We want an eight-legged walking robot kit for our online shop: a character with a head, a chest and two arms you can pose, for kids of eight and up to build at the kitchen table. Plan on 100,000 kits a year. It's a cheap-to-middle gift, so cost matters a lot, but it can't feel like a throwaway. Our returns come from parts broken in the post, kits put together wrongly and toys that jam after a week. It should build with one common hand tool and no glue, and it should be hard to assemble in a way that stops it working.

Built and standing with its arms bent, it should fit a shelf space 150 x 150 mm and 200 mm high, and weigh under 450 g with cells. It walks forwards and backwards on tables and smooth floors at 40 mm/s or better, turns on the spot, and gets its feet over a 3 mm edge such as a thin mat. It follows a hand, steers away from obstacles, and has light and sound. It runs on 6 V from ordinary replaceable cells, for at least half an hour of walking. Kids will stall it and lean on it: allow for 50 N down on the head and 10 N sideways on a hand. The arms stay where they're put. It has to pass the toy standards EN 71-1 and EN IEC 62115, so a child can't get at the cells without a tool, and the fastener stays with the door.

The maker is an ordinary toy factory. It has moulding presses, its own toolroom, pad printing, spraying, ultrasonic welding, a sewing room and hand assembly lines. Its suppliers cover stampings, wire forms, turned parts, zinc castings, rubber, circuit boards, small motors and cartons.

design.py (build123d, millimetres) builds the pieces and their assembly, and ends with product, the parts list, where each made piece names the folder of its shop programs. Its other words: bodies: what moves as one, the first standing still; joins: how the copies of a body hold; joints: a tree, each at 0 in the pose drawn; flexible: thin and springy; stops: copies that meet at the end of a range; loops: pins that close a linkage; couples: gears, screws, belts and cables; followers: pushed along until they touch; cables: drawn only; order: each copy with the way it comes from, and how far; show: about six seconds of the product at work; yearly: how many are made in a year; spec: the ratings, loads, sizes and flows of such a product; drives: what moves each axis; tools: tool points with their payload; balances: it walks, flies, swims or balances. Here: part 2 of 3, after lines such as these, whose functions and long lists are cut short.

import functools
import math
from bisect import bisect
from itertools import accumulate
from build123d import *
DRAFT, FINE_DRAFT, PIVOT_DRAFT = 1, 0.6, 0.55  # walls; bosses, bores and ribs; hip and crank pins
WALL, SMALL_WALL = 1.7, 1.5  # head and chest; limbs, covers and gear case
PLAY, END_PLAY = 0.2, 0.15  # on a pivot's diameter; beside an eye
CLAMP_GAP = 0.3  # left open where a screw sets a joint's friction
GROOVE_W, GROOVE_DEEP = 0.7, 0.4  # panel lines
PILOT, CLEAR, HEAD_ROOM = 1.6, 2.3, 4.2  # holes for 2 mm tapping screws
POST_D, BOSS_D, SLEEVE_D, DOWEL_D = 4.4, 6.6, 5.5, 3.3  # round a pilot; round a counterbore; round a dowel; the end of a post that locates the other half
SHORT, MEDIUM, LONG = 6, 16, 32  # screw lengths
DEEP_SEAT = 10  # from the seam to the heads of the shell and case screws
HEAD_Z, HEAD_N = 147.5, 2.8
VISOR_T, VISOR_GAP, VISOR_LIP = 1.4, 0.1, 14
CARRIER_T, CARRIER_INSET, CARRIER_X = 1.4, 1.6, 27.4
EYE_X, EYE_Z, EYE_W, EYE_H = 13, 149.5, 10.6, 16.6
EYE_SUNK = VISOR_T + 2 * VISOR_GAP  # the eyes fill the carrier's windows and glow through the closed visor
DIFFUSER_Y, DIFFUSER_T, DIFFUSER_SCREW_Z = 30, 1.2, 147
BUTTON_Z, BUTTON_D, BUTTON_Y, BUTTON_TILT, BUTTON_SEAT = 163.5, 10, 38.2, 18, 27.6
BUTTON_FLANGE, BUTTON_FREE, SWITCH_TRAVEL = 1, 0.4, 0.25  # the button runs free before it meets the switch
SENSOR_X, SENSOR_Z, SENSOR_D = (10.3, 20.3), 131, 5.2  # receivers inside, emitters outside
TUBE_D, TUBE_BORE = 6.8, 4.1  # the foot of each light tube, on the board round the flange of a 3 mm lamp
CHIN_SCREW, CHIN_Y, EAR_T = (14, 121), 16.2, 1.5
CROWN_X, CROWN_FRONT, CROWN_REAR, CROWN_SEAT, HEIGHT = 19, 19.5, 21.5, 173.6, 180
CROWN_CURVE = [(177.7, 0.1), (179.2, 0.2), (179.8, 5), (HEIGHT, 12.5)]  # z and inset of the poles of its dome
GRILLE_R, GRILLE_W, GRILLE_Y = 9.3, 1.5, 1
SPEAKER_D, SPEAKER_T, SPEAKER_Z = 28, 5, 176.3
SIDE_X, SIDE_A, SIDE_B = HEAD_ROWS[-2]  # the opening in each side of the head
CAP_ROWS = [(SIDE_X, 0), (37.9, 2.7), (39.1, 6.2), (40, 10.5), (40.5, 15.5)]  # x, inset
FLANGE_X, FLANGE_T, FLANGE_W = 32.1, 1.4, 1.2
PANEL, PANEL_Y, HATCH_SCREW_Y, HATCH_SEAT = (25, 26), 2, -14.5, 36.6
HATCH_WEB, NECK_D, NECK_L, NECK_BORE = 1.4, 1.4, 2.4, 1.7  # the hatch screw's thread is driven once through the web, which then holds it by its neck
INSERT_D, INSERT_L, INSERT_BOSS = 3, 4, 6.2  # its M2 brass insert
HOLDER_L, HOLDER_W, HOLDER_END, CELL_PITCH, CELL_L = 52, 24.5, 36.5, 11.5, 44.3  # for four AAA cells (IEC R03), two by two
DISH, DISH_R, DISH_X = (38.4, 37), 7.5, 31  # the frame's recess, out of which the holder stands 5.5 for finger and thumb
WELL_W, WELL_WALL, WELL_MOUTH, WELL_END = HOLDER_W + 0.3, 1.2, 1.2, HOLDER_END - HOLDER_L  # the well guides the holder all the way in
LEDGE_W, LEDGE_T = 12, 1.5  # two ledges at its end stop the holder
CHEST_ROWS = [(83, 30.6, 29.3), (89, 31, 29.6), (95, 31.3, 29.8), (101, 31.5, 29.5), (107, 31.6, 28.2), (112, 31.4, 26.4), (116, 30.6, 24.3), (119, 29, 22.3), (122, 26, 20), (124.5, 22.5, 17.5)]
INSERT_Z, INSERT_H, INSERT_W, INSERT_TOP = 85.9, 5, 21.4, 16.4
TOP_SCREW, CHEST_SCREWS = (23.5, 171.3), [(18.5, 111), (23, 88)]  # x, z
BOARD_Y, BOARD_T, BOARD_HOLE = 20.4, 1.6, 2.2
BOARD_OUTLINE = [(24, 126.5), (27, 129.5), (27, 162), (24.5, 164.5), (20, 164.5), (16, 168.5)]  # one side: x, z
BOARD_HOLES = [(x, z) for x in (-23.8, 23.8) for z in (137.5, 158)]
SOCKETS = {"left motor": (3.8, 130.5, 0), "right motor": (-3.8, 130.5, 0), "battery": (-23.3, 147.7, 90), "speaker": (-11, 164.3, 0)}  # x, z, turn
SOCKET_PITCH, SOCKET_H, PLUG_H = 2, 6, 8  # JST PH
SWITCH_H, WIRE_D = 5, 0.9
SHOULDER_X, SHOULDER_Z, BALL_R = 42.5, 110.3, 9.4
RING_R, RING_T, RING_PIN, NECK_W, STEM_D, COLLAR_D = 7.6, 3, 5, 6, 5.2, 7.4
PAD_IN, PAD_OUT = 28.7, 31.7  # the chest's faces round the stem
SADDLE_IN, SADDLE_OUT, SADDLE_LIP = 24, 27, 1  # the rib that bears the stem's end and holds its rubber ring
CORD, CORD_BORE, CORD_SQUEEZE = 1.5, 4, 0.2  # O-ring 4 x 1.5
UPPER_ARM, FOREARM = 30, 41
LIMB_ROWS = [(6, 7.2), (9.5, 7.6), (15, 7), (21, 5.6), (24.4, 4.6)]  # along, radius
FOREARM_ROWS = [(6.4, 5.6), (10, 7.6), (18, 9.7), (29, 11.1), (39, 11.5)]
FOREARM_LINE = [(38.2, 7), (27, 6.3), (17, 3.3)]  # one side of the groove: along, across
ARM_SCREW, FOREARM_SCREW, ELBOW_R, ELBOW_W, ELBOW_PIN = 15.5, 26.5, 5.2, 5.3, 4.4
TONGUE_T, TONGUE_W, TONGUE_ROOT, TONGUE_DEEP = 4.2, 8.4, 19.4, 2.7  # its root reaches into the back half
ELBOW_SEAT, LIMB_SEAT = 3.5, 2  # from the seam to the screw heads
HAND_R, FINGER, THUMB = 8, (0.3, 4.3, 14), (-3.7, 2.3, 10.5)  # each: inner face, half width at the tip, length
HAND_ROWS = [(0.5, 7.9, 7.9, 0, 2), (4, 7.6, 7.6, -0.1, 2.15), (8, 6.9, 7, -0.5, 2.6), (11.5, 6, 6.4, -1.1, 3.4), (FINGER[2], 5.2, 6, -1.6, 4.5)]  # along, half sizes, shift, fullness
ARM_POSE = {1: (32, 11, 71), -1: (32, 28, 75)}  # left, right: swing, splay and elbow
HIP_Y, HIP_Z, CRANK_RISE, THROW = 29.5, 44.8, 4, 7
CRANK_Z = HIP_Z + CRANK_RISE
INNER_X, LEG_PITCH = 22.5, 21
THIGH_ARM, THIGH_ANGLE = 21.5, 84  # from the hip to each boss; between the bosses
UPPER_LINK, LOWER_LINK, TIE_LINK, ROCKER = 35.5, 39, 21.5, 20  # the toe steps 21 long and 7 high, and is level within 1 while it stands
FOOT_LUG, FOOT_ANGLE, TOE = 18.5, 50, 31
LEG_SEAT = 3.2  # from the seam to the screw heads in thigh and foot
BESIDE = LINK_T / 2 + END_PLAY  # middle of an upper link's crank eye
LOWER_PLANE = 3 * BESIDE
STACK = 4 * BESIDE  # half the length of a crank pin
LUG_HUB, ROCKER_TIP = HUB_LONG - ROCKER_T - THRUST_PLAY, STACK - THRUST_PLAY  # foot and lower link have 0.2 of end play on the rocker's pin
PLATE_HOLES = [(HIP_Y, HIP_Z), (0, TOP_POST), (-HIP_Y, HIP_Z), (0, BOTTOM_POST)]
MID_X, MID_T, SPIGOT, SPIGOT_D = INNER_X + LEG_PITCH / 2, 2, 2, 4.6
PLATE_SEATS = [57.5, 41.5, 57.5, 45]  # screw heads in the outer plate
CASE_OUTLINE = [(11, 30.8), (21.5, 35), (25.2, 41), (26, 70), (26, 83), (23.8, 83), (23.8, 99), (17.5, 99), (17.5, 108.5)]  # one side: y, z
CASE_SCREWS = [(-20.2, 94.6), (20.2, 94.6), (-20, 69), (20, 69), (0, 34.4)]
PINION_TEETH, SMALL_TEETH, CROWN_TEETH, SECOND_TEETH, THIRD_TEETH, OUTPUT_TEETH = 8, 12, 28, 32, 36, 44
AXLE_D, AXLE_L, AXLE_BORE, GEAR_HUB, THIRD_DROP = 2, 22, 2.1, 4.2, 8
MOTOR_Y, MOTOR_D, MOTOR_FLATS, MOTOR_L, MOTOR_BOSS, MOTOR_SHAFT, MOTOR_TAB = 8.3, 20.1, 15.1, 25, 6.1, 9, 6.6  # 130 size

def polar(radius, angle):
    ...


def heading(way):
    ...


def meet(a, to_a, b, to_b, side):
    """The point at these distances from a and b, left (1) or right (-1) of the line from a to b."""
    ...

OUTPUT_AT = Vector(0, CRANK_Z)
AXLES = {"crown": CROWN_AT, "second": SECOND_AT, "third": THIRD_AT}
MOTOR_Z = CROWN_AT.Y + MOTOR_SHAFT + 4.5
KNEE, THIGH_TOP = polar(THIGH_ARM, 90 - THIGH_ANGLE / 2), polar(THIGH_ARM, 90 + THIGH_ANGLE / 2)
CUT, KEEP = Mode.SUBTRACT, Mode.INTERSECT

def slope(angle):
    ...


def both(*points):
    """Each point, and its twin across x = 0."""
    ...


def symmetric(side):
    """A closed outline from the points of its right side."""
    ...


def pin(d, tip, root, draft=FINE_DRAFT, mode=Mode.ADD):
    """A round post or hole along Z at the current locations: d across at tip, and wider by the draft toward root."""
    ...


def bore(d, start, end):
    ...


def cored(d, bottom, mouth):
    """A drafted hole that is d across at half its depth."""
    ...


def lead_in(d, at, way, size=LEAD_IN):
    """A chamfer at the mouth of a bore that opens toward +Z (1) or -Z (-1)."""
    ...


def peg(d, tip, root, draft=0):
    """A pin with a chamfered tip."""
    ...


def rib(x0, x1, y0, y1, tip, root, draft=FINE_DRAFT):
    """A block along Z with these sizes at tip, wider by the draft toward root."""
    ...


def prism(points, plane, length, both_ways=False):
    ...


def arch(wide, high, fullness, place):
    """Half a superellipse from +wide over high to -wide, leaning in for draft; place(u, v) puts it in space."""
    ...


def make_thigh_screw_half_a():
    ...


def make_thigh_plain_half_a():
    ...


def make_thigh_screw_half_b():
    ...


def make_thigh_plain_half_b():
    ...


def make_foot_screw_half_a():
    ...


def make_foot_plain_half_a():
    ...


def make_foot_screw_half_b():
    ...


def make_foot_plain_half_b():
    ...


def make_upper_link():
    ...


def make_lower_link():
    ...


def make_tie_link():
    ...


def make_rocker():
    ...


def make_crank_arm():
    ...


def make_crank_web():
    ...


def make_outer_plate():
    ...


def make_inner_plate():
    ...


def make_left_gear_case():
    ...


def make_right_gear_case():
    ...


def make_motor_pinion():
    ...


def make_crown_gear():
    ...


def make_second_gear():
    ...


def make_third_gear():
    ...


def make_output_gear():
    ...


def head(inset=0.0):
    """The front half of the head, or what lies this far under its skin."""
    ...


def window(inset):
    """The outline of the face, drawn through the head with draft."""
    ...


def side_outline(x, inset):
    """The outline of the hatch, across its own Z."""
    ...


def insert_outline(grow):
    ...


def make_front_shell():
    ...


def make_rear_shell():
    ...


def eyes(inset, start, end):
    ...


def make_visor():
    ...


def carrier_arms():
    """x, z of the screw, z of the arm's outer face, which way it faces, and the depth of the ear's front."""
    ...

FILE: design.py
def make_face_carrier():
    front = VISOR_T + VISOR_GAP
    with BuildPart() as behind:
        with Locations(*BOARD_HOLES):
            pin(POST_D, BOARD_Y + BOARD_T, 40)
        with Locations(*both(*[(x, SENSOR_Z) for x in SENSOR_X])):
            pin(TUBE_D, BOARD_Y + BOARD_T, 40, DRAFT)
        with Locations((0, BUTTON_Z)):
            pin(BUTTON_D + 2.6, BUTTON_SEAT, 40)
        with Locations((0, DIFFUSER_SCREW_Z)):
            pin(POST_D, DIFFUSER_Y + DIFFUSER_T, 40)
        arms = [prism([(face, 36), (face + way * 0.5, deep - EAR_T), (face - way * 0.8, deep - EAR_T), (face - way * 1.9, 36)], Plane.YZ.offset(x), 4, True) & rib(x - 2, x + 2, 110, 180, deep - EAR_T, 36) for x, _, face, way, deep in carrier_arms()]
        add(arms)
    with BuildPart() as carrier:
        add(window(CARRIER_INSET))
        add(head(front + CARRIER_T), mode=CUT)
        add(rib(-CARRIER_X, CARRIER_X, 119, 176, 20, 45, 0), mode=KEEP)
        add(behind.part)
        add(head(front) + rib(-27, 27, 119, 172, -2, 5, 0), mode=KEEP)
        for x, z, face, way, deep in carrier_arms():
            with BuildSketch(Plane.XY.offset(deep - EAR_T)):
                with Locations((x, z)):
                    Circle(POST_D / 2)
                with Locations((x, (z + face) / 2)):
                    Rectangle(3.8, abs(z - face))
                with Locations((x, z)):
                    Circle(CLEAR / 2, mode=CUT)
            extrude(amount=EAR_T)
        add(eyes(-0.2, DIFFUSER_Y + DIFFUSER_T, 42), mode=CUT)
        with Locations(*both(*[(x, SENSOR_Z) for x in SENSOR_X])):
            pin(TUBE_BORE, BOARD_Y + BOARD_T, 40, math.degrees(math.atan((SENSOR_D - TUBE_BORE) / 2 / 14)), CUT)
            lead_in(TUBE_BORE, BOARD_Y + BOARD_T, -1)
        with Locations((0, BUTTON_Z)):
            pin(BUTTON_D + 0.2, 40, BUTTON_SEAT - 0.1, mode=CUT)
        add(rib(-0.8, 0.8, BUTTON_Z - BUTTON_D / 2 - 2, BUTTON_Z, BUTTON_SEAT + 2.4, BUTTON_SEAT - 1), mode=CUT)  # the button's keyway
        with Locations(*BOARD_HOLES):
            cored(PILOT, BOARD_Y + 9.5, BOARD_Y + BOARD_T)
        with Locations((0, DIFFUSER_SCREW_Z)):
            cored(PILOT, DIFFUSER_Y + SHORT + 0.7, DIFFUSER_Y)
    return carrier.part


def make_eye_diffuser():
    with BuildPart() as diffuser:
        add(eyes(-0.05, DIFFUSER_Y + DIFFUSER_T, 42))
        add(head(EYE_SUNK), mode=KEEP)
        with BuildSketch(Plane.XY.offset(DIFFUSER_Y)):
            with Locations(*both((EYE_X, EYE_Z))):
                RectangleRounded(EYE_W + 1.8, EYE_H + 1.8, 3)
            with Locations((0, DIFFUSER_SCREW_Z + 1)):
                Rectangle(2 * EYE_X, 9)
            with Locations((0, DIFFUSER_SCREW_Z)):
                Circle(CLEAR / 2, mode=CUT)
        extrude(amount=DIFFUSER_T)
        add(eyes(DIFFUSER_T, DIFFUSER_Y - 0.1, 42) & head(EYE_SUNK + DIFFUSER_T), mode=CUT)
    return diffuser.part


def make_button():
    face = Plane((0, 0, BUTTON_Y), x_dir=(1, 0, 0), z_dir=Vector(0, 0, 1).rotate(Axis.X, -BUTTON_TILT))
    with BuildPart() as room:
        pin(BUTTON_D - 2.8, BUTTON_Y + 2, BUTTON_SEAT - 1.3)
        split(bisect_by=face.offset(-1.8), keep=Keep.BOTTOM)
        pin(2.2, BOARD_Y + BOARD_T + SWITCH_H + BUTTON_FREE, BUTTON_Y + 2, mode=CUT)  # the stem on the switch
    with BuildPart() as button:
        pin(BUTTON_D - 0.1, BUTTON_Y + 3, BUTTON_SEAT)
        split(bisect_by=face, keep=Keep.BOTTOM)
        fillet(button.faces().sort_by(Axis.Z)[-1].edges(), 0.4)
        with BuildSketch(face):
            Circle(BUTTON_D / 2 - 1)
        extrude(amount=-0.3, taper=45, mode=CUT)
        pin(BUTTON_D + 2.4, BUTTON_SEAT, BUTTON_SEAT - BUTTON_FLANGE, 0)
        add(rib(-0.6, 0.6, -BUTTON_D / 2 - 0.9, -BUTTON_D / 2 + 0.5, BUTTON_SEAT + 2.2, BUTTON_SEAT - 0.2))
        add(room.part, mode=CUT)
    return button.part


def make_chest_insert():
    back, flange, deep = CASE_OUTLINE[5][0] + PLAY, 2.3, CHEST_ROWS[1][2] + 0.5
    with BuildPart() as insert:
        with BuildSketch(Plane.XY.offset(back + flange)):
            Polygon(*insert_outline(-0.1), align=None)
        extrude(amount=5, taper=FINE_DRAFT)
        add(Solid.make_cylinder(55, 10, Plane((0, INSERT_Z - 2, deep - 55), x_dir=(0, 0, -1), z_dir=(0, 1, 0))), mode=KEEP)
        chamfer(insert.faces().filter_by(GeomType.CYLINDER)[0].edges(), 0.35)
        add(prism(insert_outline(0.8), Plane.XY.offset(back), flange))  # its flange is shut in between the chest and the gear case
        with BuildSketch(Plane.XY.offset(back)):
            Polygon(*insert_outline(-1.4), align=None)
        extrude(amount=4.1, taper=DRAFT, mode=CUT)
    return insert.part


# The hatch, the side cover and the battery frame: X to the rear (on the side cover to the front), Y up, Z outward
def cap(inset=0.0, start=FLANGE_X + FLANGE_T):
    rows = [(x - inset * (0.25 + 0.75 * bool(k)), PLAY + less + inset * (0.25 + 0.75 * (not k))) for k, (x, less) in enumerate(CAP_ROWS)]
    with BuildPart() as dome:
        add(Solid.make_loft([side_outline(x, less) for x, less in rows]))
        add(Solid.make_loft([side_outline(start, rows[0][1] - (rows[0][0] - start) * slope(DRAFT)), side_outline(*rows[0])], ruled=True))
    return dome.part


def cap_line():
    with BuildPart() as line:
        with BuildSketch(Plane.XY.offset(SIDE_X)):
            with Locations((PANEL_Y, HEAD_Z)):
                RectangleRounded(PANEL[0] + GROOVE_W, PANEL[1] + GROOVE_W, 1.2)
                RectangleRounded(PANEL[0] - GROOVE_W, PANEL[1] - GROOVE_W, 0.5, mode=CUT)
        extrude(amount=6)
        add(cap(GROOVE_DEEP), mode=CUT)
    return line.part


def make_hatch():
    inner, half = FLANGE_X + FLANGE_T, WELL_W / 2
    with BuildPart() as ribs:  # notched round the holder's end, they centre it and keep it home
        for y in (PANEL_Y - HOLDER_W / 2 + 6.5, PANEL_Y + 2.5):
            add(rib(y - 0.5, y + 0.5, HEAD_Z - SIDE_B, HEAD_Z + SIDE_B, HOLDER_END - 1.5, 42))
        add(rib(-SIDE_A, SIDE_A, HEAD_Z - half, HEAD_Z + half, HOLDER_END + END_PLAY, inner, 30), mode=CUT)
    with BuildPart() as room:
        add(cap(SMALL_WALL, inner - 1))
        add(ribs.part, mode=CUT)
        with Locations((HATCH_SCREW_Y, HEAD_Z)):
            pin(BOSS_D, HATCH_SEAT - HATCH_WEB, 42, mode=CUT)
    with BuildPart() as hatch:
        add(cap())
        add([room.part, cap_line()], mode=CUT)
        add(rib(SIDE_A - 1.6, SIDE_A - 0.4, HEAD_Z - 3.5, HEAD_Z + 3.5, FLANGE_X + 0.2, inner + 0.3, 0))  # the tab that hooks under the rear shell
        add(rib(SIDE_A - 1.6, SIDE_A + 1.1, HEAD_Z - 3.5, HEAD_Z + 3.5, FLANGE_X + 0.2, inner - 0.1, 0))
        with Locations((HATCH_SCREW_Y, HEAD_Z)):
            pin(HEAD_ROOM, HATCH_SEAT, 42, mode=CUT)
            bore(NECK_BORE, inner, 42)
    return hatch.part


def make_side_cover():
    with BuildPart() as cover:
        add(cap())
        extrude(Face(side_outline(FLANGE_X, -FLANGE_W)), FLANGE_T, dir=(0, 0, 1))
        add([cap(SMALL_WALL, FLANGE_X - 1), cap_line().mirror(Plane.YZ)], mode=CUT)
    return cover.part


def dish(grow, floor, rim):
    with BuildPart() as recess:
        for z, more in ((floor, grow), (rim, grow + (rim - floor) * slope(DRAFT))):
            with BuildSketch(Plane.XY.offset(z)):
                with Locations((0, HEAD_Z)):
                    RectangleRounded(DISH[0] + 2 * more, DISH[1] + 2 * more, DISH_R + more)
        loft(ruled=True)
    return recess.part


def well(half, tip, root, draft=FINE_DRAFT):
    return rib(PANEL_Y - half, PANEL_Y + half, HEAD_Z - half, HEAD_Z + half, tip, root, draft)


def make_battery_frame():
    half, outer, end, post = WELL_W / 2, FLANGE_X + FLANGE_T, WELL_END - LEDGE_T, HATCH_SEAT - HATCH_WEB
    with BuildPart() as room:
        add(well(half, end, DISH_X))
        add(well(half + (DISH_X - WELL_MOUTH - end) * slope(FINE_DRAFT) - 0.1, DISH_X - WELL_MOUTH - 0.1, DISH_X, 45))
        for way in (1, -1):
            add(rib(PANEL_Y - LEDGE_W / 2, PANEL_Y + LEDGE_W / 2, HEAD_Z + way * (half - LEDGE_T), HEAD_Z + way * (half + 1), WELL_END, end - 0.1), mode=CUT)
    with BuildPart() as frame:
        extrude(Face(side_outline(FLANGE_X, -FLANGE_W)), FLANGE_T, dir=(0, 0, 1))
        add([dish(WELL_WALL, DISH_X - FLANGE_T, FLANGE_X), well(half + WELL_WALL, end, DISH_X - 0.2)])
        add([dish(0, DISH_X, outer + 0.1), room.part], mode=CUT)
        with Locations((HATCH_SCREW_Y, HEAD_Z)):
            pin(INSERT_BOSS, post, DISH_X - FLANGE_T + 0.1)
            bore(INSERT_D, post - INSERT_L, post)
            bore(CLEAR, DISH_X - FLANGE_T - 0.1, post)
        add(rib(SIDE_A - 4.5, SIDE_A + 3, HEAD_Z - 3.8, HEAD_Z + 3.8, FLANGE_X - 1, outer + 1, 0), mode=CUT)  # for the hatch's tab
    return frame.part


# The crown stands as in the robot
def crown_outline(z, inset):
    return Wire([arch(CROWN_X - inset, deep - inset, fullness, lambda u, v: Vector(way * u, way * v, z)) for way, deep, fullness in ((-1, CROWN_FRONT, 4.5), (1, CROWN_REAR, 3.2))])


def crown_body(wall=0.0):
    curve = Edge.make_bezier(*CROWN_CURVE)
    rows = [(at.X - wall, at.Y + wall * (1 - at.Y / 20)) for at in (curve @ t**1.4 for t in (k / 10 for k in range(11)))]
    with BuildPart() as dome:
        add(Solid.make_loft([crown_outline(z, inset) for z, inset in rows]))
        add(Solid.make_loft([crown_outline(CROWN_SEAT - wall, wall), crown_outline(*rows[0])], ruled=True))
    return dome.part


def make_crown():
    with BuildPart() as room:
        add(crown_body(SMALL_WALL))
        with Locations((0, GRILLE_Y)):  # the speaker's ring
            pin(SPEAKER_D + 2.7, SPEAKER_Z - 2, HEIGHT, mode=CUT)
            pin(SPEAKER_D + 0.3, SPEAKER_Z - 2.1, SPEAKER_Z, 0)
            pin(SPEAKER_D - 4, HEIGHT - SMALL_WALL - 0.6, SPEAKER_Z - 0.1)
    with BuildPart() as crown:
        add(crown_body())
        add(rib(-TOP_SCREW[0] + 0.4, TOP_SCREW[0] - 0.4, -7, 7, CROWN_SEAT + 1.7, CROWN_SEAT))  # lips that lie on the shells' top posts
        add(room.part, mode=CUT)
        with BuildSketch(Plane.XY.offset(SPEAKER_Z)):
            for turn in range(0, 360, 90):
                SlotArc(CenterArc((0, GRILLE_Y), GRILLE_R, turn + 14, 62, mode=Mode.PRIVATE), GRILLE_W)
        extrude(amount=5, mode=CUT)
        with Locations((0, GRILLE_Y)):
            pin(10.4, HEIGHT - 0.35, HEIGHT + 0.1, 50, CUT)
    return crown.part


def make_board():
    with BuildPart() as board:
        with BuildSketch():
            Polygon(*symmetric(BOARD_OUTLINE), align=None)
            with Locations(*BOARD_HOLES):
                Circle(BOARD_HOLE / 2, mode=CUT)
        extrude(amount=BOARD_T)
    return board.part


# ---------------------------------------------------------------- arms (X along the limb, the seam is z = 0)
def half_turned(outline):
    with BuildPart() as half:
        revolve(outline, Axis.X, 180)
    return half.part


def upper_arm_body(inset=0.0):
    ball, rows = BALL_R - inset, [(x, r - inset) for x, r in LIMB_ROWS]
    neck, end = (math.sqrt(ball**2 - rows[0][1] ** 2), rows[0][1]), (rows[-1][0] - inset - 0.5, rows[-1][1] + 0.1 * inset)
    with BuildSketch() as outline:
        with BuildLine():
            ThreePointArc((-ball, 0), (0, ball), neck)
            Spline(neck, *rows[1:-1], end)
            Polyline(end, (end[0] + 0.5, 0), (-ball, 0))
        make_face()
    return half_turned(outline.sketch)


def stem_slots():
    """One on each side of the ball, so that the same halves make both arms."""
    return [prism([(0, 0), polar(13, side * 47), polar(16, side * 100), polar(13, side * 151)], Plane.XY.offset(-0.5), RING_T / 2 + 0.6) for side in (1, -1)]


def tongue_notch():
    return rib(TONGUE_ROOT - PLAY, 26, -TONGUE_T / 2 - 0.05, TONGUE_T / 2 + 0.05, TONGUE_DEEP + END_PLAY, -1)


def upper_arm_half(front):
    with BuildPart() as room:
        add(upper_arm_body(SMALL_WALL))
        pin(BOSS_D, RING_T / 2, BALL_R, mode=CUT)
        with Locations((ARM_SCREW, 0)):
            pin(POST_D if front else BOSS_D, 0, BALL_R, mode=CUT)
        if front:
            add(rib(TONGUE_ROOT, 25, 0.05 - TONGUE_T / 2, TONGUE_T / 2 - 0.05, -TONGUE_DEEP, 7), mode=CUT)
    with BuildPart() as half:
        add(upper_arm_body())
        add([room.part, *(slot - Solid.make_cylinder(4, 5, Plane.XY.offset(-1)) for slot in stem_slots())], mode=CUT)
        if front:
            peg(RING_PIN, CLAMP_GAP - RING_T / 2, RING_T / 2 + 0.2)
            cored(PILOT - 0.05, BALL_R - SMALL_WALL, -RING_T / 2)
            with Locations((ARM_SCREW, 0)):
                peg(DOWEL_D, -0.7, 0.2)
                cored(PILOT, 5, -1)
            with BuildSketch(Plane.XZ):  # the tongue that the forearm clamps
                Polygon((23.3, 0), (24.6, 0), (24.6, -TONGUE_W / 2), (UPPER_ARM, -TONGUE_W / 2), (UPPER_ARM, TONGUE_W / 2), (23.3, TONGUE_W / 2), align=None)
                with Locations((UPPER_ARM, 0)):
                    Circle(ELBOW_R - 0.6)
                    Circle((ELBOW_PIN + PLAY) / 2, mode=CUT)
            extrude(amount=TONGUE_T / 2, both=True)
            add(rib(TONGUE_ROOT, 25, 0.05 - TONGUE_T / 2, TONGUE_T / 2 - 0.05, -TONGUE_DEEP, 1))
        else:
            add(tongue_notch(), mode=CUT)
            add(rib(-BALL_R - 1, ARM_SCREW - 5, -BALL_R - 1, BALL_R + 1, CLAMP_GAP, -1, 0), mode=CUT)  # the ball's screw clamps the ring across this gap
            for x, seat in ((0, RING_T), (ARM_SCREW, LIMB_SEAT)):
                with Locations((x, 0)):
                    pin(HEAD_ROOM, seat, BALL_R + 1, mode=CUT)
                    bore(CLEAR, -1, seat + 0.1)
            with Locations((ARM_SCREW, 0)):
                bore(DOWEL_D + PLAY, 0, 0.9)
    return half.part


def make_upper_arm_front():
    return upper_arm_half(True)


def make_upper_arm_back():
    return upper_arm_half(False)


def make_shoulder_pivot():
    outer, inner, end = SHOULDER_X - PAD_OUT - 0.1, SHOULDER_X - PAD_IN + 0.1, SHOULDER_X - SADDLE_IN + 0.4
    r, collar, spigot = STEM_D / 2, COLLAR_D / 2, CORD_BORE / 2
    with BuildPart() as pivot:
        with BuildSketch():  # the stem: a collar on each side of the chest's wall, and a spigot for the rubber ring
            Polygon((outer - 1.15, 0), (end, 0), (end, spigot - 0.4), (end - 0.4, spigot), (inner + 1.3, spigot), (inner + 1.15, collar), (inner + 0.1, collar), (inner, r), (outer, r), (outer - 0.05, collar), (outer - 1.05, collar), align=None)
        revolve(axis=Axis.X)
        with BuildSketch():
            Circle(RING_R)
            with Locations((outer / 2, 0)):
                Rectangle(outer - 1, NECK_W)
            Circle((RING_PIN + PLAY) / 2, mode=CUT)
        extrude(amount=RING_T / 2, both=True)
    return pivot.part


def forearm_body(inset=0.0):
    rows = [(x + inset * (not k), r - inset) for k, (x, r) in enumerate(FOREARM_ROWS)]
    with BuildSketch() as outline:
        with BuildLine():
            Spline(*rows)
            Polyline(rows[-1], (FOREARM - 0.5 - inset, rows[-1][1] - 0.9), (FOREARM - inset, HAND_R - 1), (FOREARM - inset, 0), (rows[0][0] - 0.7, 0), rows[0])
        make_face()
    return half_turned(outline.sketch)


def forearm_room(grow=0.0):
    """The hollow, with the groove for the hand's flange and the bore of the cuff."""
    rows = [(x + SMALL_WALL * (not k), r - SMALL_WALL + grow) for k, (x, r) in enumerate(FOREARM_ROWS[:-1])] + [(FOREARM - 5.4, 9.9 + grow)]
    cuff = [(FOREARM - x, r + grow) for x, r in ((5, HAND_R - 0.3), (3.9, HAND_R - 0.3), (3.3, HAND_R + 1.2), (2.1, HAND_R + 1.2), (1.7, HAND_R), (-1, HAND_R))]
    with BuildSketch() as outline:
        with BuildLine():
            Spline(*rows)
            Polyline(rows[-1], *cuff, (FOREARM + 1, 0), (rows[0][0] - 0.3, 0), rows[0])
        make_face()
    return half_turned(outline.sketch)


def tongue_room():
    return rib(-ELBOW_R - 1, FOREARM_ROWS[0][0] - 0.15, 0.9 - ELBOW_R, ELBOW_R - 0.9, TONGUE_T / 2, -0.5)


def forearm_half(screwed):
    with BuildPart() as line:
        with BuildSketch(Plane.XY.offset(4)):
            with BuildLine():
                sides = [ThreePointArc(*[(x, way * y) for x, y in FOREARM_LINE]) for way in (1, -1)]
                TangentArc(sides[0] @ 1, sides[1] @ 1, tangent=sides[0] % 1)
                offset(amount=GROOVE_W / 2)
            make_face()
        extrude(amount=10)
        add(forearm_body(GROOVE_DEEP), mode=CUT)
    with BuildPart() as room:
        add(forearm_room())
        with Locations((FOREARM_SCREW, 0)):
            pin(BOSS_D if screwed else POST_D, 0, 13, mode=CUT)
    with BuildPart() as cheek:
        with BuildSketch(Plane.XY.offset(TONGUE_T / 2)):
            Circle(ELBOW_R)
            with Locations((4.5, 0)):
                Rectangle(9, 2 * ELBOW_R - 2)
        extrude(amount=ELBOW_W - TONGUE_T / 2, taper=2)
        fillet(cheek.edges().group_by(Axis.Z)[-1], 0.7)
    with BuildPart() as half:
        add([forearm_body(), cheek.part])
        add([room.part, line.part, tongue_room()], mode=CUT)
        if screwed:
            split(bisect_by=Plane.XY.offset(CLAMP_GAP))  # its screws clamp the tongue and the wrist across this gap
            for x, seat in ((0, ELBOW_SEAT), (FOREARM_SCREW, LIMB_SEAT)):
                with Locations((x, 0)):
                    pin(HEAD_ROOM, seat, 13, mode=CUT)
                    bore(CLEAR, -1, seat + 0.1)
            with Locations((FOREARM_SCREW, 0)):
                bore(DOWEL_D + PLAY, 0, 0.9)
        else:
            peg(ELBOW_PIN, CLAMP_GAP - TONGUE_T / 2, TONGUE_T / 2 + 0.2)
            cored(PILOT, ELBOW_W - 1.3, -TONGUE_T / 2)
            with Locations((FOREARM_SCREW, 0)):
                peg(DOWEL_D, -0.7, 0.2)
                cored(PILOT - 0.05, 8, -1)
    return half.part


def make_forearm_screw_half():
    return forearm_half(True)


def make_forearm_plain_half():
    return forearm_half(False)


def mitten(inset, rows):
    ring = lambda z, long, wide, shift, n: Wire([arch(wide - inset, long - inset, n, lambda u, v: Vector(shift + way * v, way * u, z)) for way in (1, -1)])
    return Solid.make_loft([ring(*row) for row in rows])


def hand_room(wall):
    """The hollow of the wrist, which runs on into the broad finger."""
    inner = FINGER[0] + wall
    with BuildPart() as room:
        add(mitten(wall, [(-4.5, 8.1, 8.1, 0, 2), *HAND_ROWS[:-1]]))
        add(prism([(10, 11.2 - wall), (inner, 11.2 - wall), (inner - 0.3, 2.7 - wall), (-10, 2.7 - wall), (-10, 17), (10, 17)], Plane.XZ, 10, True), mode=CUT)
    return room.part


def make_hand():
    """Z runs from the cuff to the finger tips; the broad finger is on +X and the thumb on -X."""
    (finger, broad, long), (thumb, narrow, short) = FINGER, THUMB
    gap = prism([(finger + 0.1, long + 1), (finger - 0.3, 2.7), (thumb + 0.6, 2.7), (thumb, short), (-10, short), (-10, long + 1)], Plane.XZ, 10, True)
    with BuildPart() as hand:
        add(mitten(0, HAND_ROWS))
        add(gap, mode=CUT)
        for way in (1, -1):
            add(prism([(way * (broad - 1), long + 1), (way * (broad + 4), long - 4), (way * (broad + 4), long + 1)], Plane.YZ, 10, True), mode=CUT)
            add(prism([(way * (narrow - 1), short + 1), (way * (narrow + 1.3), short - 1.3), (way * 7.9, 2.9), (way * 7.9, short + 1)], Plane.YZ.offset(-10), 8), mode=CUT)
        with BuildSketch(Plane.XZ):  # the wrist and its flange
            Polygon((0, -3.3), (HAND_R + 1, -3.3), (HAND_R + 0.98, -2.15), (HAND_R, -1.8), (HAND_R, -0.5), (HAND_R - 0.04, 0.5), (0, 0.5), align=None)
        revolve(axis=Axis.Z)
        add(hand_room(SMALL_WALL), mode=CUT)
    return hand.part


# ---------------------------------------------------------------- bought parts
def screw(length, washer=False):
    """Pan-head tapping screw, 2 mm."""
    head = [(3, 0), (3, 0.5), (1.9, 0.5), (1.9, 1.2), (1.3, 1.8), (0, 1.8)] if washer else [(1.9, 0), (1.9, 0.96), (1.3, 1.66), (0, 1.66)]
    with BuildPart() as body:
        with BuildSketch(Plane.XZ):
            Polygon((0, -length), (0.2, -length), (1, 1.6 - length), (1, 0), *head, align=None)
        revolve(axis=Axis.Z)
        with BuildSketch(Plane.XY.offset(head[-1][1])):
            Rectangle(2, 0.5)
            Rectangle(0.5, 2)
        extrude(amount=-0.9, mode=CUT)
    return body.part


def make_short_screw():
    return screw(SHORT)


def make_medium_screw():
    return screw(MEDIUM)


def make_long_screw():
    return screw(LONG)


def make_washer_screw():
    return screw(SHORT, True)


def make_hatch_screw():
    """Captive screw M2: its shank is rolled down to a neck under the head."""
    with BuildPart() as body:
        add(screw(SHORT))
        bore(3, -SHORT, 0)
        pin(NECK_D, -NECK_L, 0, 0)
        peg(2, -SHORT, -NECK_L)
    return body.part


def make_hatch_insert():
    with BuildPart() as insert:
        pin(INSERT_D, -INSERT_L, 0, 0)
        bore(2, -INSERT_L, 0)
    return insert.part


def make_axle():
    with BuildPart() as axle:
        pin(AXLE_D, 0, AXLE_L, 0)
        chamfer(axle.edges().filter_by(GeomType.CIRCLE), 0.2)
    return axle.part


def make_friction_ring():
    with BuildPart() as ring:
        Torus((CORD_BORE + CORD) / 2, CORD / 2)
    return ring.part


def make_motor():
    with BuildPart() as motor:
        for less, start, long in ((0, 0, MOTOR_L - 5), (1, 5 - MOTOR_L, 5)):  # the can, and its plastic end cap
            with BuildSketch(Plane.XY.offset(start)):
                Circle((MOTOR_D - less) / 2)
                Rectangle(MOTOR_D, MOTOR_FLATS - less, mode=KEEP)
            extrude(amount=-long)
        fillet(motor.faces().sort_by(Axis.Z)[-1].edges(), 0.9)
        pin(MOTOR_BOSS, 1.6, -MOTOR_L - 1.5, 0)
        bore(2.04, -2.6, 2)
        with Locations(*[(x, MOTOR_FLATS / 2, 8 - MOTOR_L) for x in (-1.6, 1.6)]):  # vents
            Box(1.8, 1, 2, mode=CUT)
        with Locations((-MOTOR_TAB, 0, -MOTOR_L - 1.5), (MOTOR_TAB, 0, -MOTOR_L - 1.5)):
            Box(0.4, 2, 3)
    return motor.part


def make_motor_shaft():
    with BuildPart() as shaft:
        pin(2, -2.5, MOTOR_SHAFT, 0)
        chamfer(shaft.edges().group_by(Axis.Z)[-1], 0.2)
    return shaft.part


CELLS = [(y * CELL_PITCH / 2, z * CELL_PITCH / 2, y * z) for z in (1, -1) for y in (1, -1)]  # y, z, and the way its plus end points
CELL_PLUS = HOLDER_L / 2 - 2.6


def make_battery_holder():
    with BuildPart() as tray:
        Box(HOLDER_L, HOLDER_W, HOLDER_W)
        fillet(tray.edges().filter_by(Axis.X), 1)
        with Locations(*[(0, y, math.copysign(6.6, z)) for y, z, _ in CELLS]):
            Box(HOLDER_L - 3, 10.6, 12, mode=CUT)
        with Locations((0, 0, HOLDER_W / 2), (0, 0, -HOLDER_W / 2)):  # room for fingers
            Box(0.4 * HOLDER_L, 2 * HOLDER_W, 12, mode=CUT)
        add(make_battery_contacts(), mode=CUT)
    return tray.part


def make_battery_contacts():
    wall = HOLDER_L / 2 - 1.5
    with BuildPart() as contacts:
        for y, z, way in CELLS:
            with Locations(Location((0, y, z), (0, 90 * way, 0))):
                pin(7, wall, wall - 0.3, 0)
                pin(3.2, CELL_PLUS, wall, 0)
                pin(7, -wall, 0.3 - wall, 0)
                pin(3.6, CELL_PLUS - CELL_L, -wall, 20)
                pin(2.4, CELL_PLUS - CELL_L + 0.01, 0.3 - wall, 20, CUT)
                for end in (1, -1):  # riveted through the end walls
                    pin(2, end * wall, end * HOLDER_L / 2, 0)
        outside = HOLDER_L / 2 - 0.15
        with Locations((outside, 0, CELL_PITCH / 2), (outside, 0, -CELL_PITCH / 2), Location((-outside, CELL_PITCH / 2, 0), (90, 0, 0))):  # three straps join the cells in series
            Box(0.3, CELL_PITCH + 3.4, 3.4)
        with Locations(*[(-HOLDER_L / 2 - 0.3, y, z) for y, z, _ in CELLS if y < 0]):  # solder tags
            Box(0.6, 3.4, 3.4)
    return contacts.part


def make_cell():
    with BuildPart() as cell:
        pin(10.3, 0, CELL_L - 1.2, 0)
        chamfer(cell.edges().filter_by(GeomType.CIRCLE), 0.4)
        pin(3.7, CELL_L, CELL_L - 1.2, 0)
    return cell.part


def turned(*points):
    with BuildPart() as body:
        with BuildSketch(Plane.XZ):
            Polygon(*points, align=None)
        revolve(axis=Axis.Z)
    return body.part


def make_speaker():
    r = SPEAKER_D / 2
    with BuildPart() as basket:
        add(turned((0, -SPEAKER_T), (6.75, -SPEAKER_T), (6.75, -3.1), (11.4, -3.1), (11.7, -1.1), (r, -1.1), (r, 0), (r - 2, 0), (r - 2, -0.6), (11.2, -0.6), (11, -2.6), (0, -2.6)))
        with Locations((0, -8.9, -3.5)):  # the terminal strip
            Box(5, 3.6, 0.8)
    return basket.part


def make_speaker_cone():
    line = [(SPEAKER_D / 2 - 2, -0.6), (11.2, -0.6), (10.2, -0.4), (9.2, -0.6), (4.9, -2), (2.5, -1.1), (0, -0.8)]
    return turned(*line, *[(r, z + 0.25) for r, z in reversed(line)])


def make_switch():
    with BuildPart() as body:
        add(rib(-3, 3, -3, 3, 0, 3.5, 0))
        bore(3.7, 2.7 - SWITCH_TRAVEL, 4)
        with GridLocations(7.4, 4.5, 2, 2):
            add(rib(-0.8, 0.8, -0.35, 0.35, 0, 0.3, 0))
    return body.part


def make_switch_plunger():
    with BuildPart() as plunger:
        pin(3.5, 2.7, SWITCH_H, 0)
        chamfer(plunger.edges().group_by(Axis.Z)[-1], 0.15)
    return plunger.part


def board_socket(poles):
    half = poles * SOCKET_PITCH / 2 + 0.95
    with BuildPart() as socket:
        add(rib(-half, half, -2.25, 2.25, 0, SOCKET_H, 0))
        add([rib(0.55 - half, half - 0.55, -1.7, 1.7, 1.2, SOCKET_H, 0), rib(-0.6, 0.6, 0, 3, 2, SOCKET_H, 0)], mode=CUT)
    return socket.part


def cable_plug(poles):
    half = poles * SOCKET_PITCH / 2 + 0.95
    with BuildPart() as plug:
        add([rib(0.53 - half, half - 0.53, -1.72, 1.72, 1.2, SOCKET_H, 0), rib(0.05 - half, half - 0.05, -2.25, 2.25, SOCKET_H, PLUG_H, 0), rib(-0.5, 0.5, 0, 2.2, 2.2, SOCKET_H, 0)])
    return plug.part


def make_socket():
    return board_socket(2)


def make_battery_socket():
    return board_socket(3)


def make_plug():
    return cable_plug(2)


def make_battery_plug():
    return cable_plug(3)


# ---------------------------------------------------------------- where everything stands
X, Y, Z = Vector(1, 0, 0), Vector(0, 1, 0), Vector(0, 0, 1)
OVER = Rot(180, 0, 0)
FACE = Rot(90, 0, 0)
BACK = Rot(0, 0, 180) * FACE
SIDES = {1: "left", -1: "right"}
SIDE = {side: Plane((0, 0, 0), x_dir=side * Y, z_dir=side * X).location for side in SIDES}
HOLDER_AT = Pos(HOLDER_END - HOLDER_L / 2, PANEL_Y, HEAD_Z)
SPEAKER_AT = Pos(0, GRILLE_Y, SPEAKER_Z)
SWITCH_AT = FACE * Pos(0, BUTTON_Z, BOARD_Y + BOARD_T)
SOCKET_AT = {name: FACE * Pos(x, z, BOARD_Y) * OVER * Rot(0, 0, turn) for name, (x, z, turn) in SOCKETS.items()}
places, bodies = {}, {"frame": []}


def put(piece, place, body="frame"):
    """Enters a copy of a piece on a body, and gives its name."""
    places.setdefault(piece, []).append(place)
    bodies.setdefault(body, []).append(name := f"{piece}-{len(places[piece])}")
    return name


def toward(start, end, z=0.0):
    return Pos(start.X, start.Y, z) * Rot(0, 0, heading(end - start))


def step(copies, way=None, travel=25):
    return {"put": [copies] if isinstance(copies, str) else copies, **({"from": way, "travel": travel} if way else {})}


def group(name, *steps):
    return {"group": name, "steps": list(steps)}


def hinge(name, on, moves, at, axis=X, **more):
    joints.append({"name": name, "type": "hinge", "on": on, "moves": moves, "at": at, "axis": axis, **more})


def spot(place, *point):
    return (place * Pos(*point)).position


def axis_of(place, *way):
    return spot(place, *way) - place.position


def meshing(turn, at, teeth, other_at, other_teeth):
    """The turn of a wheel at other_at that meshes with one at this turn."""
    line = heading(other_at - at)
    return line + 180 + (line - turn) * teeth / other_teeth + 180 / other_teeth


joints, loops, couples, joins, stops, drives, cables, tools = [], [], [], [], [], [], [], []

# Gear case: the front train drives the left crank, the rear train the right one
cases = {side: put(f"{name.title()} gear case", SIDE[side]) for side, name in SIDES.items()}
axles, trains, motor_at = [], {}, {}

for side, name in SIDES.items():
    crank = f"{name} crank"
    train = trains[side] = {"output": put("Output gear", SIDE[side] * Pos(OUTPUT_AT) * Rot(0, 0, -90), crank)}
    hinge(crank, "frame", crank, (side * MID_X, 0, CRANK_Z))
    turn, at, driven, wheel = -90, OUTPUT_AT, crank, train["output"]
    for gear, teeth in (("third", OUTPUT_TEETH), ("second", THIRD_TEETH), ("crown", SECOND_TEETH)):
        body, turn, at = f"{name} {gear} gear", meshing(turn, at, teeth, AXLES[gear], SMALL_TEETH), AXLES[gear]
        axles.append(put("Axle", SIDE[side] * Pos(at.X, at.Y, -AXLE_L / 2)))
        train[gear] = put(f"{gear.title()} gear", SIDE[side] * Pos(at) * Rot(0, 0, turn), body)
        hinge(body, "frame", body, spot(SIDE[side], at))
        couples.append({"follows": body, "drive": driven, "ratio": -teeth / SMALL_TEETH, "between": [train[gear], wheel]})
        driven, wheel = body, train[gear]
    rotor, ratio = f"{name} motor", CROWN_TEETH / PINION_TEETH
    place = motor_at[side] = SIDE[side] * Plane((-MOTOR_Y, MOTOR_Z, 0), x_dir=Z, z_dir=-Y).location
    train.update(motor=put("Motor", place), shaft=put("Motor shaft", place, rotor), pinion=put("Motor pinion", place * Rot(0, 0, 180 / PINION_TEETH - ratio * (turn - 90)), rotor))
    hinge(rotor, "frame", rotor, place.position, -Z)
    couples.append({"follows": rotor, "drive": driven, "ratio": -side * ratio, "between": [train["pinion"], wheel]})
    joins.append([train["pinion"], train["shaft"], "press"])
    # 1 mN m rated and 2 at stall, through 102.7 to 1 at 65 %. Walking and turning take 13 mN m at most, at about 70 turns a minute
    # The nylon journals run greased in ABS, at 0.15 MPa and 0.03 m/s
    drives.append({"joint": crank, "by": [train["motor"], train["shaft"]], "rated": 0.066, "peak": 0.13, "speed": 420})

order = [step(cases[-1]), step(axles, X)]
for side, name in SIDES.items():
    order.append(group(f"{name} motor", step([trains[side]["motor"], trains[side]["shaft"]]), step(trains[side]["pinion"], -Z, 10)))
front, rear = trains[1], trains[-1]
order += [step(copy, X, 35) for copy in (rear["third"], rear["output"], rear["second"], front["crown"], "@left motor", "@right motor", front["second"], rear["crown"], front["output"], front["third"], cases[1])]
order.append(step([put("Medium screw", SIDE[1] * Pos(y, z, DEEP_SEAT)) for y, z in CASE_SCREWS], X, 40))


def add_leg(name, side, x, facing, throw):
    """One leg, closed round its links. Facing is -1 at the front; a rear leg is a front leg turned half round."""
    hip, across, crank = Plane((x, facing * HIP_Y, HIP_Z), x_dir=facing * Y, z_dir=facing * X).location, facing * X, f"{SIDES[side]} crank"
    kind, up = ("A", 1) if side != facing else ("B", -1)  # the screw heads face the gear case
    crank_pin = Vector(-HIP_Y, CRANK_RISE + throw)
    top = meet(Vector(), THIGH_ARM, crank_pin, UPPER_LINK, -1)
    knee = top.rotate(Axis.Z, -THIGH_ANGLE)
    lug = meet(Vector(), ROCKER, crank_pin, LOWER_LINK, 1)
    ankle = meet(lug, FOOT_LUG, knee, TIE_LINK, -1)
    thigh, foot, upper, tie, rocker, lower = (f"{name} {part}" for part in ("thigh", "foot", "upper link", "tie link", "rocker", "lower link"))
    thigh_at, foot_at = hip * Rot(0, 0, heading(top) - heading(THIGH_TOP)), hip * toward(ankle, lug) * Rot(0, 0, FOOT_ANGLE)
    screwed = lambda at, body: put("Short screw", hip * Pos(at.X, at.Y, up * LEG_SEAT) * Rot(90 - 90 * up, 0, 0), body)
    for body, on, at in ((thigh, "frame", Vector()), (rocker, "frame", Vector()), (upper, thigh, top), (tie, thigh, knee), (foot, rocker, lug), (lower, rocker, lug)):
        hinge(body, on, body, spot(hip, at))
    for one, other, at, z in ((upper, crank, crank_pin, BESIDE), (lower, crank, crank_pin, LOWER_PLANE), (tie, foot, ankle, 0)):
        loops.append({"between": [one, other], "at": spot(hip, at.X, at.Y, z), "axis": X})
    return group(
        name,
        step(put(f"Thigh plain half {kind}", thigh_at, thigh)),
        step([put("Upper link", hip * toward(top, crank_pin), upper), put("Tie link", hip * toward(knee, ankle), tie)], up * across),
        step(put(f"Thigh screw half {kind}", thigh_at, thigh), up * across),
        step([screwed(top, thigh), screwed(knee, thigh)], up * across),
        step(put(f"Foot plain half {kind}", foot_at, foot), -up * across),
        step(put(f"Foot screw half {kind}", foot_at, foot), up * across),
        step(screwed(ankle, foot), up * across),
        step(put("Rocker", hip * toward(Vector(), lug), rocker), -across),
        step(put("Lower link", hip * toward(lug, crank_pin, LOWER_PLANE), lower), across),
        step(put("Washer screw", hip * Pos(lug.X, lug.Y, ROCKER_TIP), rocker), across),
    )


# Leg banks, from the gear case outward: the inner throw is down and the outer one up. Each crank arm enters its hexagon one way only, and the plates shut the row in
for side, name in SIDES.items():
    crank, out = f"{name} crank", side * X
    for row, (where, way) in enumerate((("inner", -1), ("outer", 1))):
        place = SIDE[side] * Pos(0, CRANK_Z, row * LEG_PITCH) * Rot(0, 0, 90 * way)
        arm, web = put("Crank arm", place, crank), put("Crank web", place, crank)
        order.append(step(arm, out, 40))
        for facing in (-side, side):
            leg = f"{name} {where} {'front' if facing < 0 else 'rear'}"
            order += [add_leg(leg, side, side * (INNER_X + row * LEG_PITCH), facing, way * THROW), step("@" + leg, out, 40)]
        order += [step(web, out), step(put("Short screw", place * Pos(THROW, 0, INNER_X + STACK + 2.8), crank), out), step(put(f"{where.title()} plate", SIDE[side]), out, 30)]
    order.append(step([put("Long screw" if y else "Medium screw", SIDE[side] * Pos(y, z, seat)) for (y, z), seat in zip(PLATE_HOLES, PLATE_SEATS)], out, 45))

# Face
sockets = {name: put("Battery socket" if name == "battery" else "Socket", place) for name, place in SOCKET_AT.items()}
plugs = {name: put("Battery plug" if name == "battery" else "Plug", place) for name, place in SOCKET_AT.items()}
order += [
    group("board", step(put("Board", FACE * Pos(0, 0, BOARD_Y))), step([put("Switch", SWITCH_AT), put("Switch plunger", SWITCH_AT, "plunger")], -Y), step(list(sockets.values()), Y)),
    group(
        "face",
        step(put("Face carrier", FACE)),
        step(put("Eye diffuser", FACE), Y, 45),
        step(put("Short screw", FACE * Pos(0, DIFFUSER_SCREW_Z, DIFFUSER_Y) * OVER), Y, 45),
        step(put("Button", FACE * Pos(0, BUTTON_Z, 0), "button"), Y, 45),
        step("@board", Y, 45),
        step([put("Short screw", FACE * Pos(x, z, BOARD_Y) * OVER) for x, z in BOARD_HOLES], Y, 45),
    ),
    group(
        "front",
        step(put("Front shell", FACE)),
        step([put("Chest insert", FACE), put("Visor", FACE)], Y, 50),
        step("@face", Y, 50),
        step([put("Short screw", FACE * Pos(x, z, CHIN_Y - EAR_T) * OVER) for x, z in both(CHIN_SCREW)], Y, 40),
    ),
    step("@front", -Y, 80),
    step([plugs["left motor"], plugs["right motor"]], Y, 30),
    group("crown", step(put("Crown", Pos())), step([put("Speaker", SPEAKER_AT), put("Speaker cone", SPEAKER_AT)], -Z)),
    step("@crown", Y, 50),
    step(plugs["speaker"], Y, 10),
    group("battery frame", step(put("Battery frame", SIDE[1])), step(put("Hatch insert", SIDE[1] * Pos(HATCH_SCREW_Y, HEAD_Z, HATCH_SEAT - HATCH_WEB)), X, 10)),
    step(put("Side cover", SIDE[-1]), Y, 50),
    step("@battery frame", Y, 50),
    step(plugs["battery"], Y, 10),  # on its leads, which pass through the well; the empty holder hangs outside until the shells are closed
]
joins += [["Speaker-1", "Crown-1", "glue"], ["Hatch insert-1", "Battery frame-1", "press"]]  # the maker cements the speaker's rim all round on its seat, and heat-sets the insert
joins += [[copy, "Board-1", "solder"] for copy in ("Switch-1", *sockets.values())]
joins += [[plugs[name], sockets[name], "press"] for name in SOCKETS]
PUSH = BUTTON_FREE + SWITCH_TRAVEL
joints += [
    {"name": "start button", "type": "slide", "on": "frame", "moves": "button", "at": (0, -BUTTON_SEAT, BUTTON_Z), "axis": Y, "range": [0, PUSH], "holds_by": "hand"},
    {"name": "switch", "type": "slide", "on": "frame", "moves": "plunger", "at": SWITCH_AT.position, "axis": Y, "range": [0, SWITCH_TRAVEL]},
]
followers = [{"joint": "switch", "between": ["Switch plunger-1", "Button-1"], "toward": -1}]
stops += [{"joint": "start button", "at": 0, "between": ["Button-1", "Face carrier-1"]}, {"joint": "start button", "at": PUSH, "between": ["Button-1", "Switch plunger-1"]}]

# Arms: each joint is set by hand, and its range runs from the drawn pose until something meets. An arm's weight asks 4.5 mN m at most.
# The swing is held by a rubber ring squeezed 20 % (about 45 mN m); splay, elbow and wrist by screws that clamp them across a gap.
ARM_RANGES = {1: ([-13, 87], [-23.5, 28], [-23, 33]), -1: ([-30, 237], [-40.5, 11], [-92.5, 29])}  # swing, splay and elbow
ARM_STOPS = {1: ("Thigh plain half A-2", "Hatch-1", "Thigh plain half A-2"), -1: ("Thigh plain half B-4", "Thigh plain half A-4", "Outer plate-2")}  # what the forearm meets
for side, name in SIDES.items():
    swing, splay, bend = ARM_POSE[side]
    shoulder = Pos(side * SHOULDER_X, 0, SHOULDER_Z) * Rot(-swing, 0, 0)
    upper = shoulder * Rot(0, -side * splay, 0)
    lower = upper * Pos(0, 0, -UPPER_ARM) * Rot(-bend, 0, 0)
    along = lambda frame, way: frame * Plane((0, 0, 0), x_dir=-Z, z_dir=way).location
    back_at, inner_at = along(upper, Y), along(lower, -side * X)
    hand_at = lower * Plane((0, 0, -FOREARM), x_dir=side * X, z_dir=-Z).location
    stem, arm, forearm, hand = (f"{name} {part}" for part in ("shoulder", "upper arm", "forearm", "hand"))
    pivot = put("Shoulder pivot", shoulder * Plane((0, 0, 0), x_dir=-side * X, z_dir=-Y).location, stem)
    ring = put("Friction ring", shoulder * Plane((side * ((SADDLE_IN + SADDLE_LIP + SADDLE_OUT) / 2 - SHOULDER_X), 0, 0), z_dir=X).location, stem)
    arm_front, arm_back = put("Upper arm front", along(upper, -Y), arm), put("Upper arm back", back_at, arm)
    plain, screwed = put("Forearm plain half", along(lower, side * X), forearm), put("Forearm screw half", inner_at, forearm)
    mitt, backward, inward = put("Hand", hand_at, hand), axis_of(back_at, Z), axis_of(inner_at, Z)
    hinge(f"{name} shoulder swing", "frame", stem, shoulder.position, -X, range=ARM_RANGES[side][0], holds_by=[ring, "Rear shell-1"])
    hinge(f"{name} shoulder splay", stem, arm, shoulder.position, -side * backward, range=ARM_RANGES[side][1], holds_by=[pivot, arm_back])
    hinge(f"{name} elbow", arm, forearm, lower.position, side * inward, range=ARM_RANGES[side][2], holds_by=[arm_front, screwed])
    hinge(f"{name} wrist", forearm, hand, hand_at.position, axis_of(hand_at, Z), holds_by=[mitt, screwed])
    low, high, straight = ARM_STOPS[side]
    meetings = ([screwed, low], [screwed, high]), ([screwed, "Front shell-1"], [arm_front, pivot]), ([screwed, straight], [plain, arm_front])
    for joint, ends, pairs in zip(("shoulder swing", "shoulder splay", "elbow"), ARM_RANGES[side], meetings):
        stops += [{"joint": f"{name} {joint}", "at": end, "between": pair} for end, pair in zip(ends, pairs)]
    tools.append({"on": mitt, "at": spot(hand_at, 0, 0, HAND_ROWS[2][0]), "payload_kg": 0})
    order += [
        group(
            f"{name} arm",
            step(arm_front),
            step(pivot, backward),
            step(ring, -side * X, 8),
            step(arm_back, backward),
            step([put("Short screw", back_at * Pos(x, 0, seat), arm) for x, seat in ((0, RING_T), (ARM_SCREW, LIMB_SEAT))], backward),
            step(plain, -inward),
            step(mitt, inward),
            step(screwed, inward),
            step([put("Short screw", inner_at * Pos(x, 0, seat), forearm) for x, seat in ((0, ELBOW_SEAT), (FOREARM_SCREW, LIMB_SEAT))], inward),
        ),
        step(f"@{name} arm", Y, 130),
    ]

# Rear shell and cells
order += [step(put("Rear shell", BACK), Y, 80), step([put("Medium screw", BACK * Pos(x, z, DEEP_SEAT)) for x, z in both(TOP_SCREW, *CHEST_SCREWS)], Y, 50)]
cells = [put("Cell", HOLDER_AT * Pos(way * (CELL_PLUS - CELL_L), y, z) * Rot(0, 90 * way, 0)) for y, z, way in CELLS]
order += [
    group("battery", step([put("Battery holder", HOLDER_AT), put("Battery contacts", HOLDER_AT)]), step(cells[:2], Z), step(cells[2:], -Z)),
    step("@battery", X, 65),
    {**step(put("Hatch", SIDE[1]), X), "turn": {"at": (SIDE_X, SIDE_A - 0.1, HEAD_Z), "axis": Z, "angle": 40}},
    step(put("Hatch screw", SIDE[1] * Pos(HATCH_SCREW_Y, HEAD_Z, HATCH_SEAT)), X),
]


def pole_at(socket, pole):
    """Where the first or second wire enters a plug; the battery's take the outer two of three poles."""
    return spot(SOCKET_AT[socket], (pole - 1.5) * SOCKET_PITCH * (2 if socket == "battery" else 1), 0, PLUG_H)


def lead(socket, pole, start, way, *through):
    """A wire from a tag, through these points, into one pole of its plug. Pole 1 is red, and on the battery's plug it is plus."""
    points = [["frame", point, Vector(to).normalized()] for point, to in ((start, way), *through, (pole_at(socket, pole), -Y))]
    cables.append({"d": WIRE_D, "finish": "red plastic" if pole == 1 else "black plastic", "through": points})


# Supply: 6 V from four AAA cells, 1.2 A at most, by the battery pair to the outer poles of J1 (the upper tag is plus, to pole 1), a 1.1 A resettable fuse against shorts
# and two MOSFETs that block reversed cells. It feeds two MOSFET bridges (4 A), the lamps, the emitters, the speaker's transistor and a 3.3 V regulator
# (30 mA) for the controller. Left motor (0.25 A, 0.5 A stalled): left bridge, J2. Right motor: right bridge, J3. Speaker: Q1, J4.
# Each bridge returns through a 0.33 ohm shunt: 40 to 80 mV walking, 150 stalled, 115 stalled on tired cells.
# The start button, debounced, toggles a flip-flop that enables both bridges and wakes the controller; the next press turns both bridges off.
# A comparator on each shunt, behind a 0.5 s RC filter, clears the flip-flop over 100 mV, 0.3 to 1 s after a stall. The controller can't override it.
# The controller feeds the infrared receivers and their amplifiers only while it looks. No wire crosses a joint.
# The controller's program, which follows and avoids, is not written
for pole, across in ((1, -1), (2, 1)):
    for side, name in SIDES.items():
        x, z, _ = SOCKETS[f"{name} motor"]
        tag = Vector(across * MOTOR_TAB, -side * MOTOR_Y, MOTOR_Z + MOTOR_L + 3)
        lead(f"{name} motor", pole, tag, Z, ((x + across, -3.5 if side > 0 else 0, z - 6), Z))
    up = -across
    tag = spot(HOLDER_AT, -HOLDER_L / 2 - 0.6, -CELL_PITCH / 2, up * CELL_PITCH / 2)
    loop = ((-23, -4.5, 11), up * Z), ((-23, 1, 16), Y), ((-23, 19, 16), Y), ((-25, 28, 8.5), -up * Z), ((-28, 19, 2), -Y)  # slack to draw the holder right out
    lead("battery", pole, tag, -X, *[((x, y, HEAD_Z + up * z), way) for (x, y, z), way in loop])
    x, z, _ = SOCKETS["speaker"]
    lead("speaker", pole, spot(SPEAKER_AT, 1.4 * across, -8.9, -3.9), -Z, ((-3.5 + across, -2.5 + across, z + 1.5), (-0.5, 1, 0)), ((x + 3.7 + across, 1.5 + across, z + 0.5 - across), -X), ((x + across, -4, z), -Y))

if __name__ == "__main__":
    copies = lambda name, piece: [place * piece for place in places[name]]
    assembly = Compound(children=[
        *copies("Left gear case", make_left_gear_case()),  # Left gear case
        *copies("Right gear case", make_right_gear_case()),  # Right gear case
        *copies("Output gear", make_output_gear()),  # Output gear
        *copies("Axle", make_axle()),  # Axle
        *copies("Third gear", make_third_gear()),  # Third gear
        *copies("Second gear", make_second_gear()),  # Second gear
        *copies("Crown gear", make_crown_gear()),  # Crown gear
        *copies("Motor", make_motor()),  # Motor
        *copies("Motor shaft", make_motor_shaft()),  # Motor shaft
        *copies("Motor pinion", make_motor_pinion()),  # Motor pinion
        *copies("Medium screw", make_medium_screw()),  # Medium screw
        *copies("Crank arm", make_crank_arm()),  # Crank arm
        *copies("Crank web", make_crank_web()),  # Crank web
        *copies("Thigh plain half A", make_thigh_plain_half_a()),  # Thigh plain half A
        *copies("Upper link", make_upper_link()),  # Upper link
        *copies("Tie link", make_tie_link()),  # Tie link
        *copies("Thigh screw half A", make_thigh_screw_half_a()),  # Thigh screw half A
        *copies("Short screw", make_short_screw()),  # Short screw
        *copies("Foot plain half A", make_foot_plain_half_a()),  # Foot plain half A
        *copies("Foot screw half A", make_foot_screw_half_a()),  # Foot screw half A
        *copies("Rocker", make_rocker()),  # Rocker
        *copies("Lower link", make_lower_link()),  # Lower link
        *copies("Washer screw", make_washer_screw()),  # Washer screw
        *copies("Thigh plain half B", make_thigh_plain_half_b()),  # Thigh plain half B
        *copies("Thigh screw half B", make_thigh_screw_half_b()),  # Thigh screw half B
        *copies("Foot plain half B", make_foot_plain_half_b()),  # Foot plain half B
        *copies("Foot screw half B", make_foot_screw_half_b()),  # Foot screw half B
        *copies("Inner plate", make_inner_plate()),  # Inner plate
        *copies("Outer plate", make_outer_plate()),  # Outer plate
        *copies("Long screw", make_long_screw()),  # Long screw
        *copies("Socket", make_socket()),  # Socket
        *copies("Battery socket", make_battery_socket()),  # Battery socket
        *copies("Plug", make_plug()),  # Plug
        *copies("Battery plug", make_battery_plug()),  # Battery plug
        *copies("Board", make_board()),  # Board
        *copies("Switch", make_switch()),  # Switch
        *copies("Switch plunger", make_switch_plunger()),  # Switch plunger
        *copies("Face carrier", make_face_carrier()),  # Face carrier
        *copies("Eye diffuser", make_eye_diffuser()),  # Eye diffuser
        *copies("Button", make_button()),  # Button
        *copies("Front shell", make_front_shell()),  # Front shell
        *copies("Chest insert", make_chest_insert()),  # Chest insert
        *copies("Visor", make_visor()),  # Visor
        *copies("Crown", make_crown()),  # Crown
        *copies("Speaker", make_speaker()),  # Speaker
        *copies("Speaker cone", make_speaker_cone()),  # Speaker cone
        *copies("Side cover", make_side_cover()),  # Side cover
        *copies("Battery frame", make_battery_frame()),  # Battery frame
        *copies("Shoulder pivot", make_shoulder_pivot()),  # Shoulder pivot
        *copies("Friction ring", make_friction_ring()),  # Friction ring
        *copies("Upper arm front", make_upper_arm_front()),  # Upper arm front
        *copies("Upper arm back", make_upper_arm_back()),  # Upper arm back
        *copies("Forearm plain half", make_forearm_plain_half()),  # Forearm plain half
        *copies("Forearm screw half", make_forearm_screw_half()),  # Forearm screw half
        *copies("Hand", make_hand()),  # Hand
        *copies("Rear shell", make_rear_shell()),  # Rear shell
        *copies("Cell", make_cell()),  # Cell
        *copies("Battery holder", make_battery_holder()),  # Battery holder
        *copies("Battery contacts", make_battery_contacts()),  # Battery contacts
        *copies("Hatch", make_hatch()),  # Hatch
        *copies("Hatch insert", make_hatch_insert()),  # Hatch insert
        *copies("Hatch screw", make_hatch_screw()),  # Hatch screw
    ])

BLUE, BLACK, WHITE = "#35b8d8 plastic", "#17191d plastic", "#ecece6 plastic"
MOULDED = {
    ("ABS", BLUE): ["Front shell", "Rear shell", "Hatch", "Side cover", "Battery frame", "Forearm screw half", "Forearm plain half", "Outer plate"]
    + [f"{limb} {half} half {kind}" for limb in ("Thigh", "Foot") for half in ("screw", "plain") for kind in "AB"],
    ("ABS", BLACK): ["Left gear case", "Right gear case", "Inner plate", "Face carrier", "Crown", "Button", "Chest insert", "Hand"],
    ("PA6-GF30", BLACK): ["Shoulder pivot"],
    ("PA6-GF30", BLUE): ["Upper arm front", "Upper arm back"],
    ("PC", "#242c36 clear"): ["Visor"],  # smoked, in a dye that passes infrared: over the carrier it looks black
    ("PC", "#45c8e8 plastic"): ["Eye diffuser"],  # milky, so that the lamps shine through
    ("acetal (POM)", BLACK): ["Upper link", "Lower link", "Tie link", "Rocker"],
    ("PA6", BLACK): ["Crank arm", "Crank web"],
    ("acetal (POM)", WHITE): ["Crown gear", "Third gear"],
    ("PA6", WHITE): ["Motor pinion", "Second gear", "Output gear"],
}
MOTOR = "small brushed DC motor 130, 6 V, 9100 rpm, 0.5 A stalled, knurled shaft"
HOLDER = "battery holder 4 x AAA, two by two, 52 x 24.5 x 24.5, leads, 6 V"
SPEAKER = "small loudspeaker 28 x 5, 32 ohm, 0.5 W"
SWITCH = "tactile switch 6 x 6 x 5, surface mount, 1.6 N"
LOADS = [  # a hand leaning on the head, and three times the robot's weight across a hand
    {"on": "Crown-1", "newtons": 50, "way": [0, 0, -1], "at": [0, 0, HEIGHT]},
    {"on": "Hand-1", "newtons": 10, "way": [1, 0, 0], "at": tools[0]["at"]},
]
product = {
    "name": "Eight-legged smart robot kit",
    "yearly": 100000,
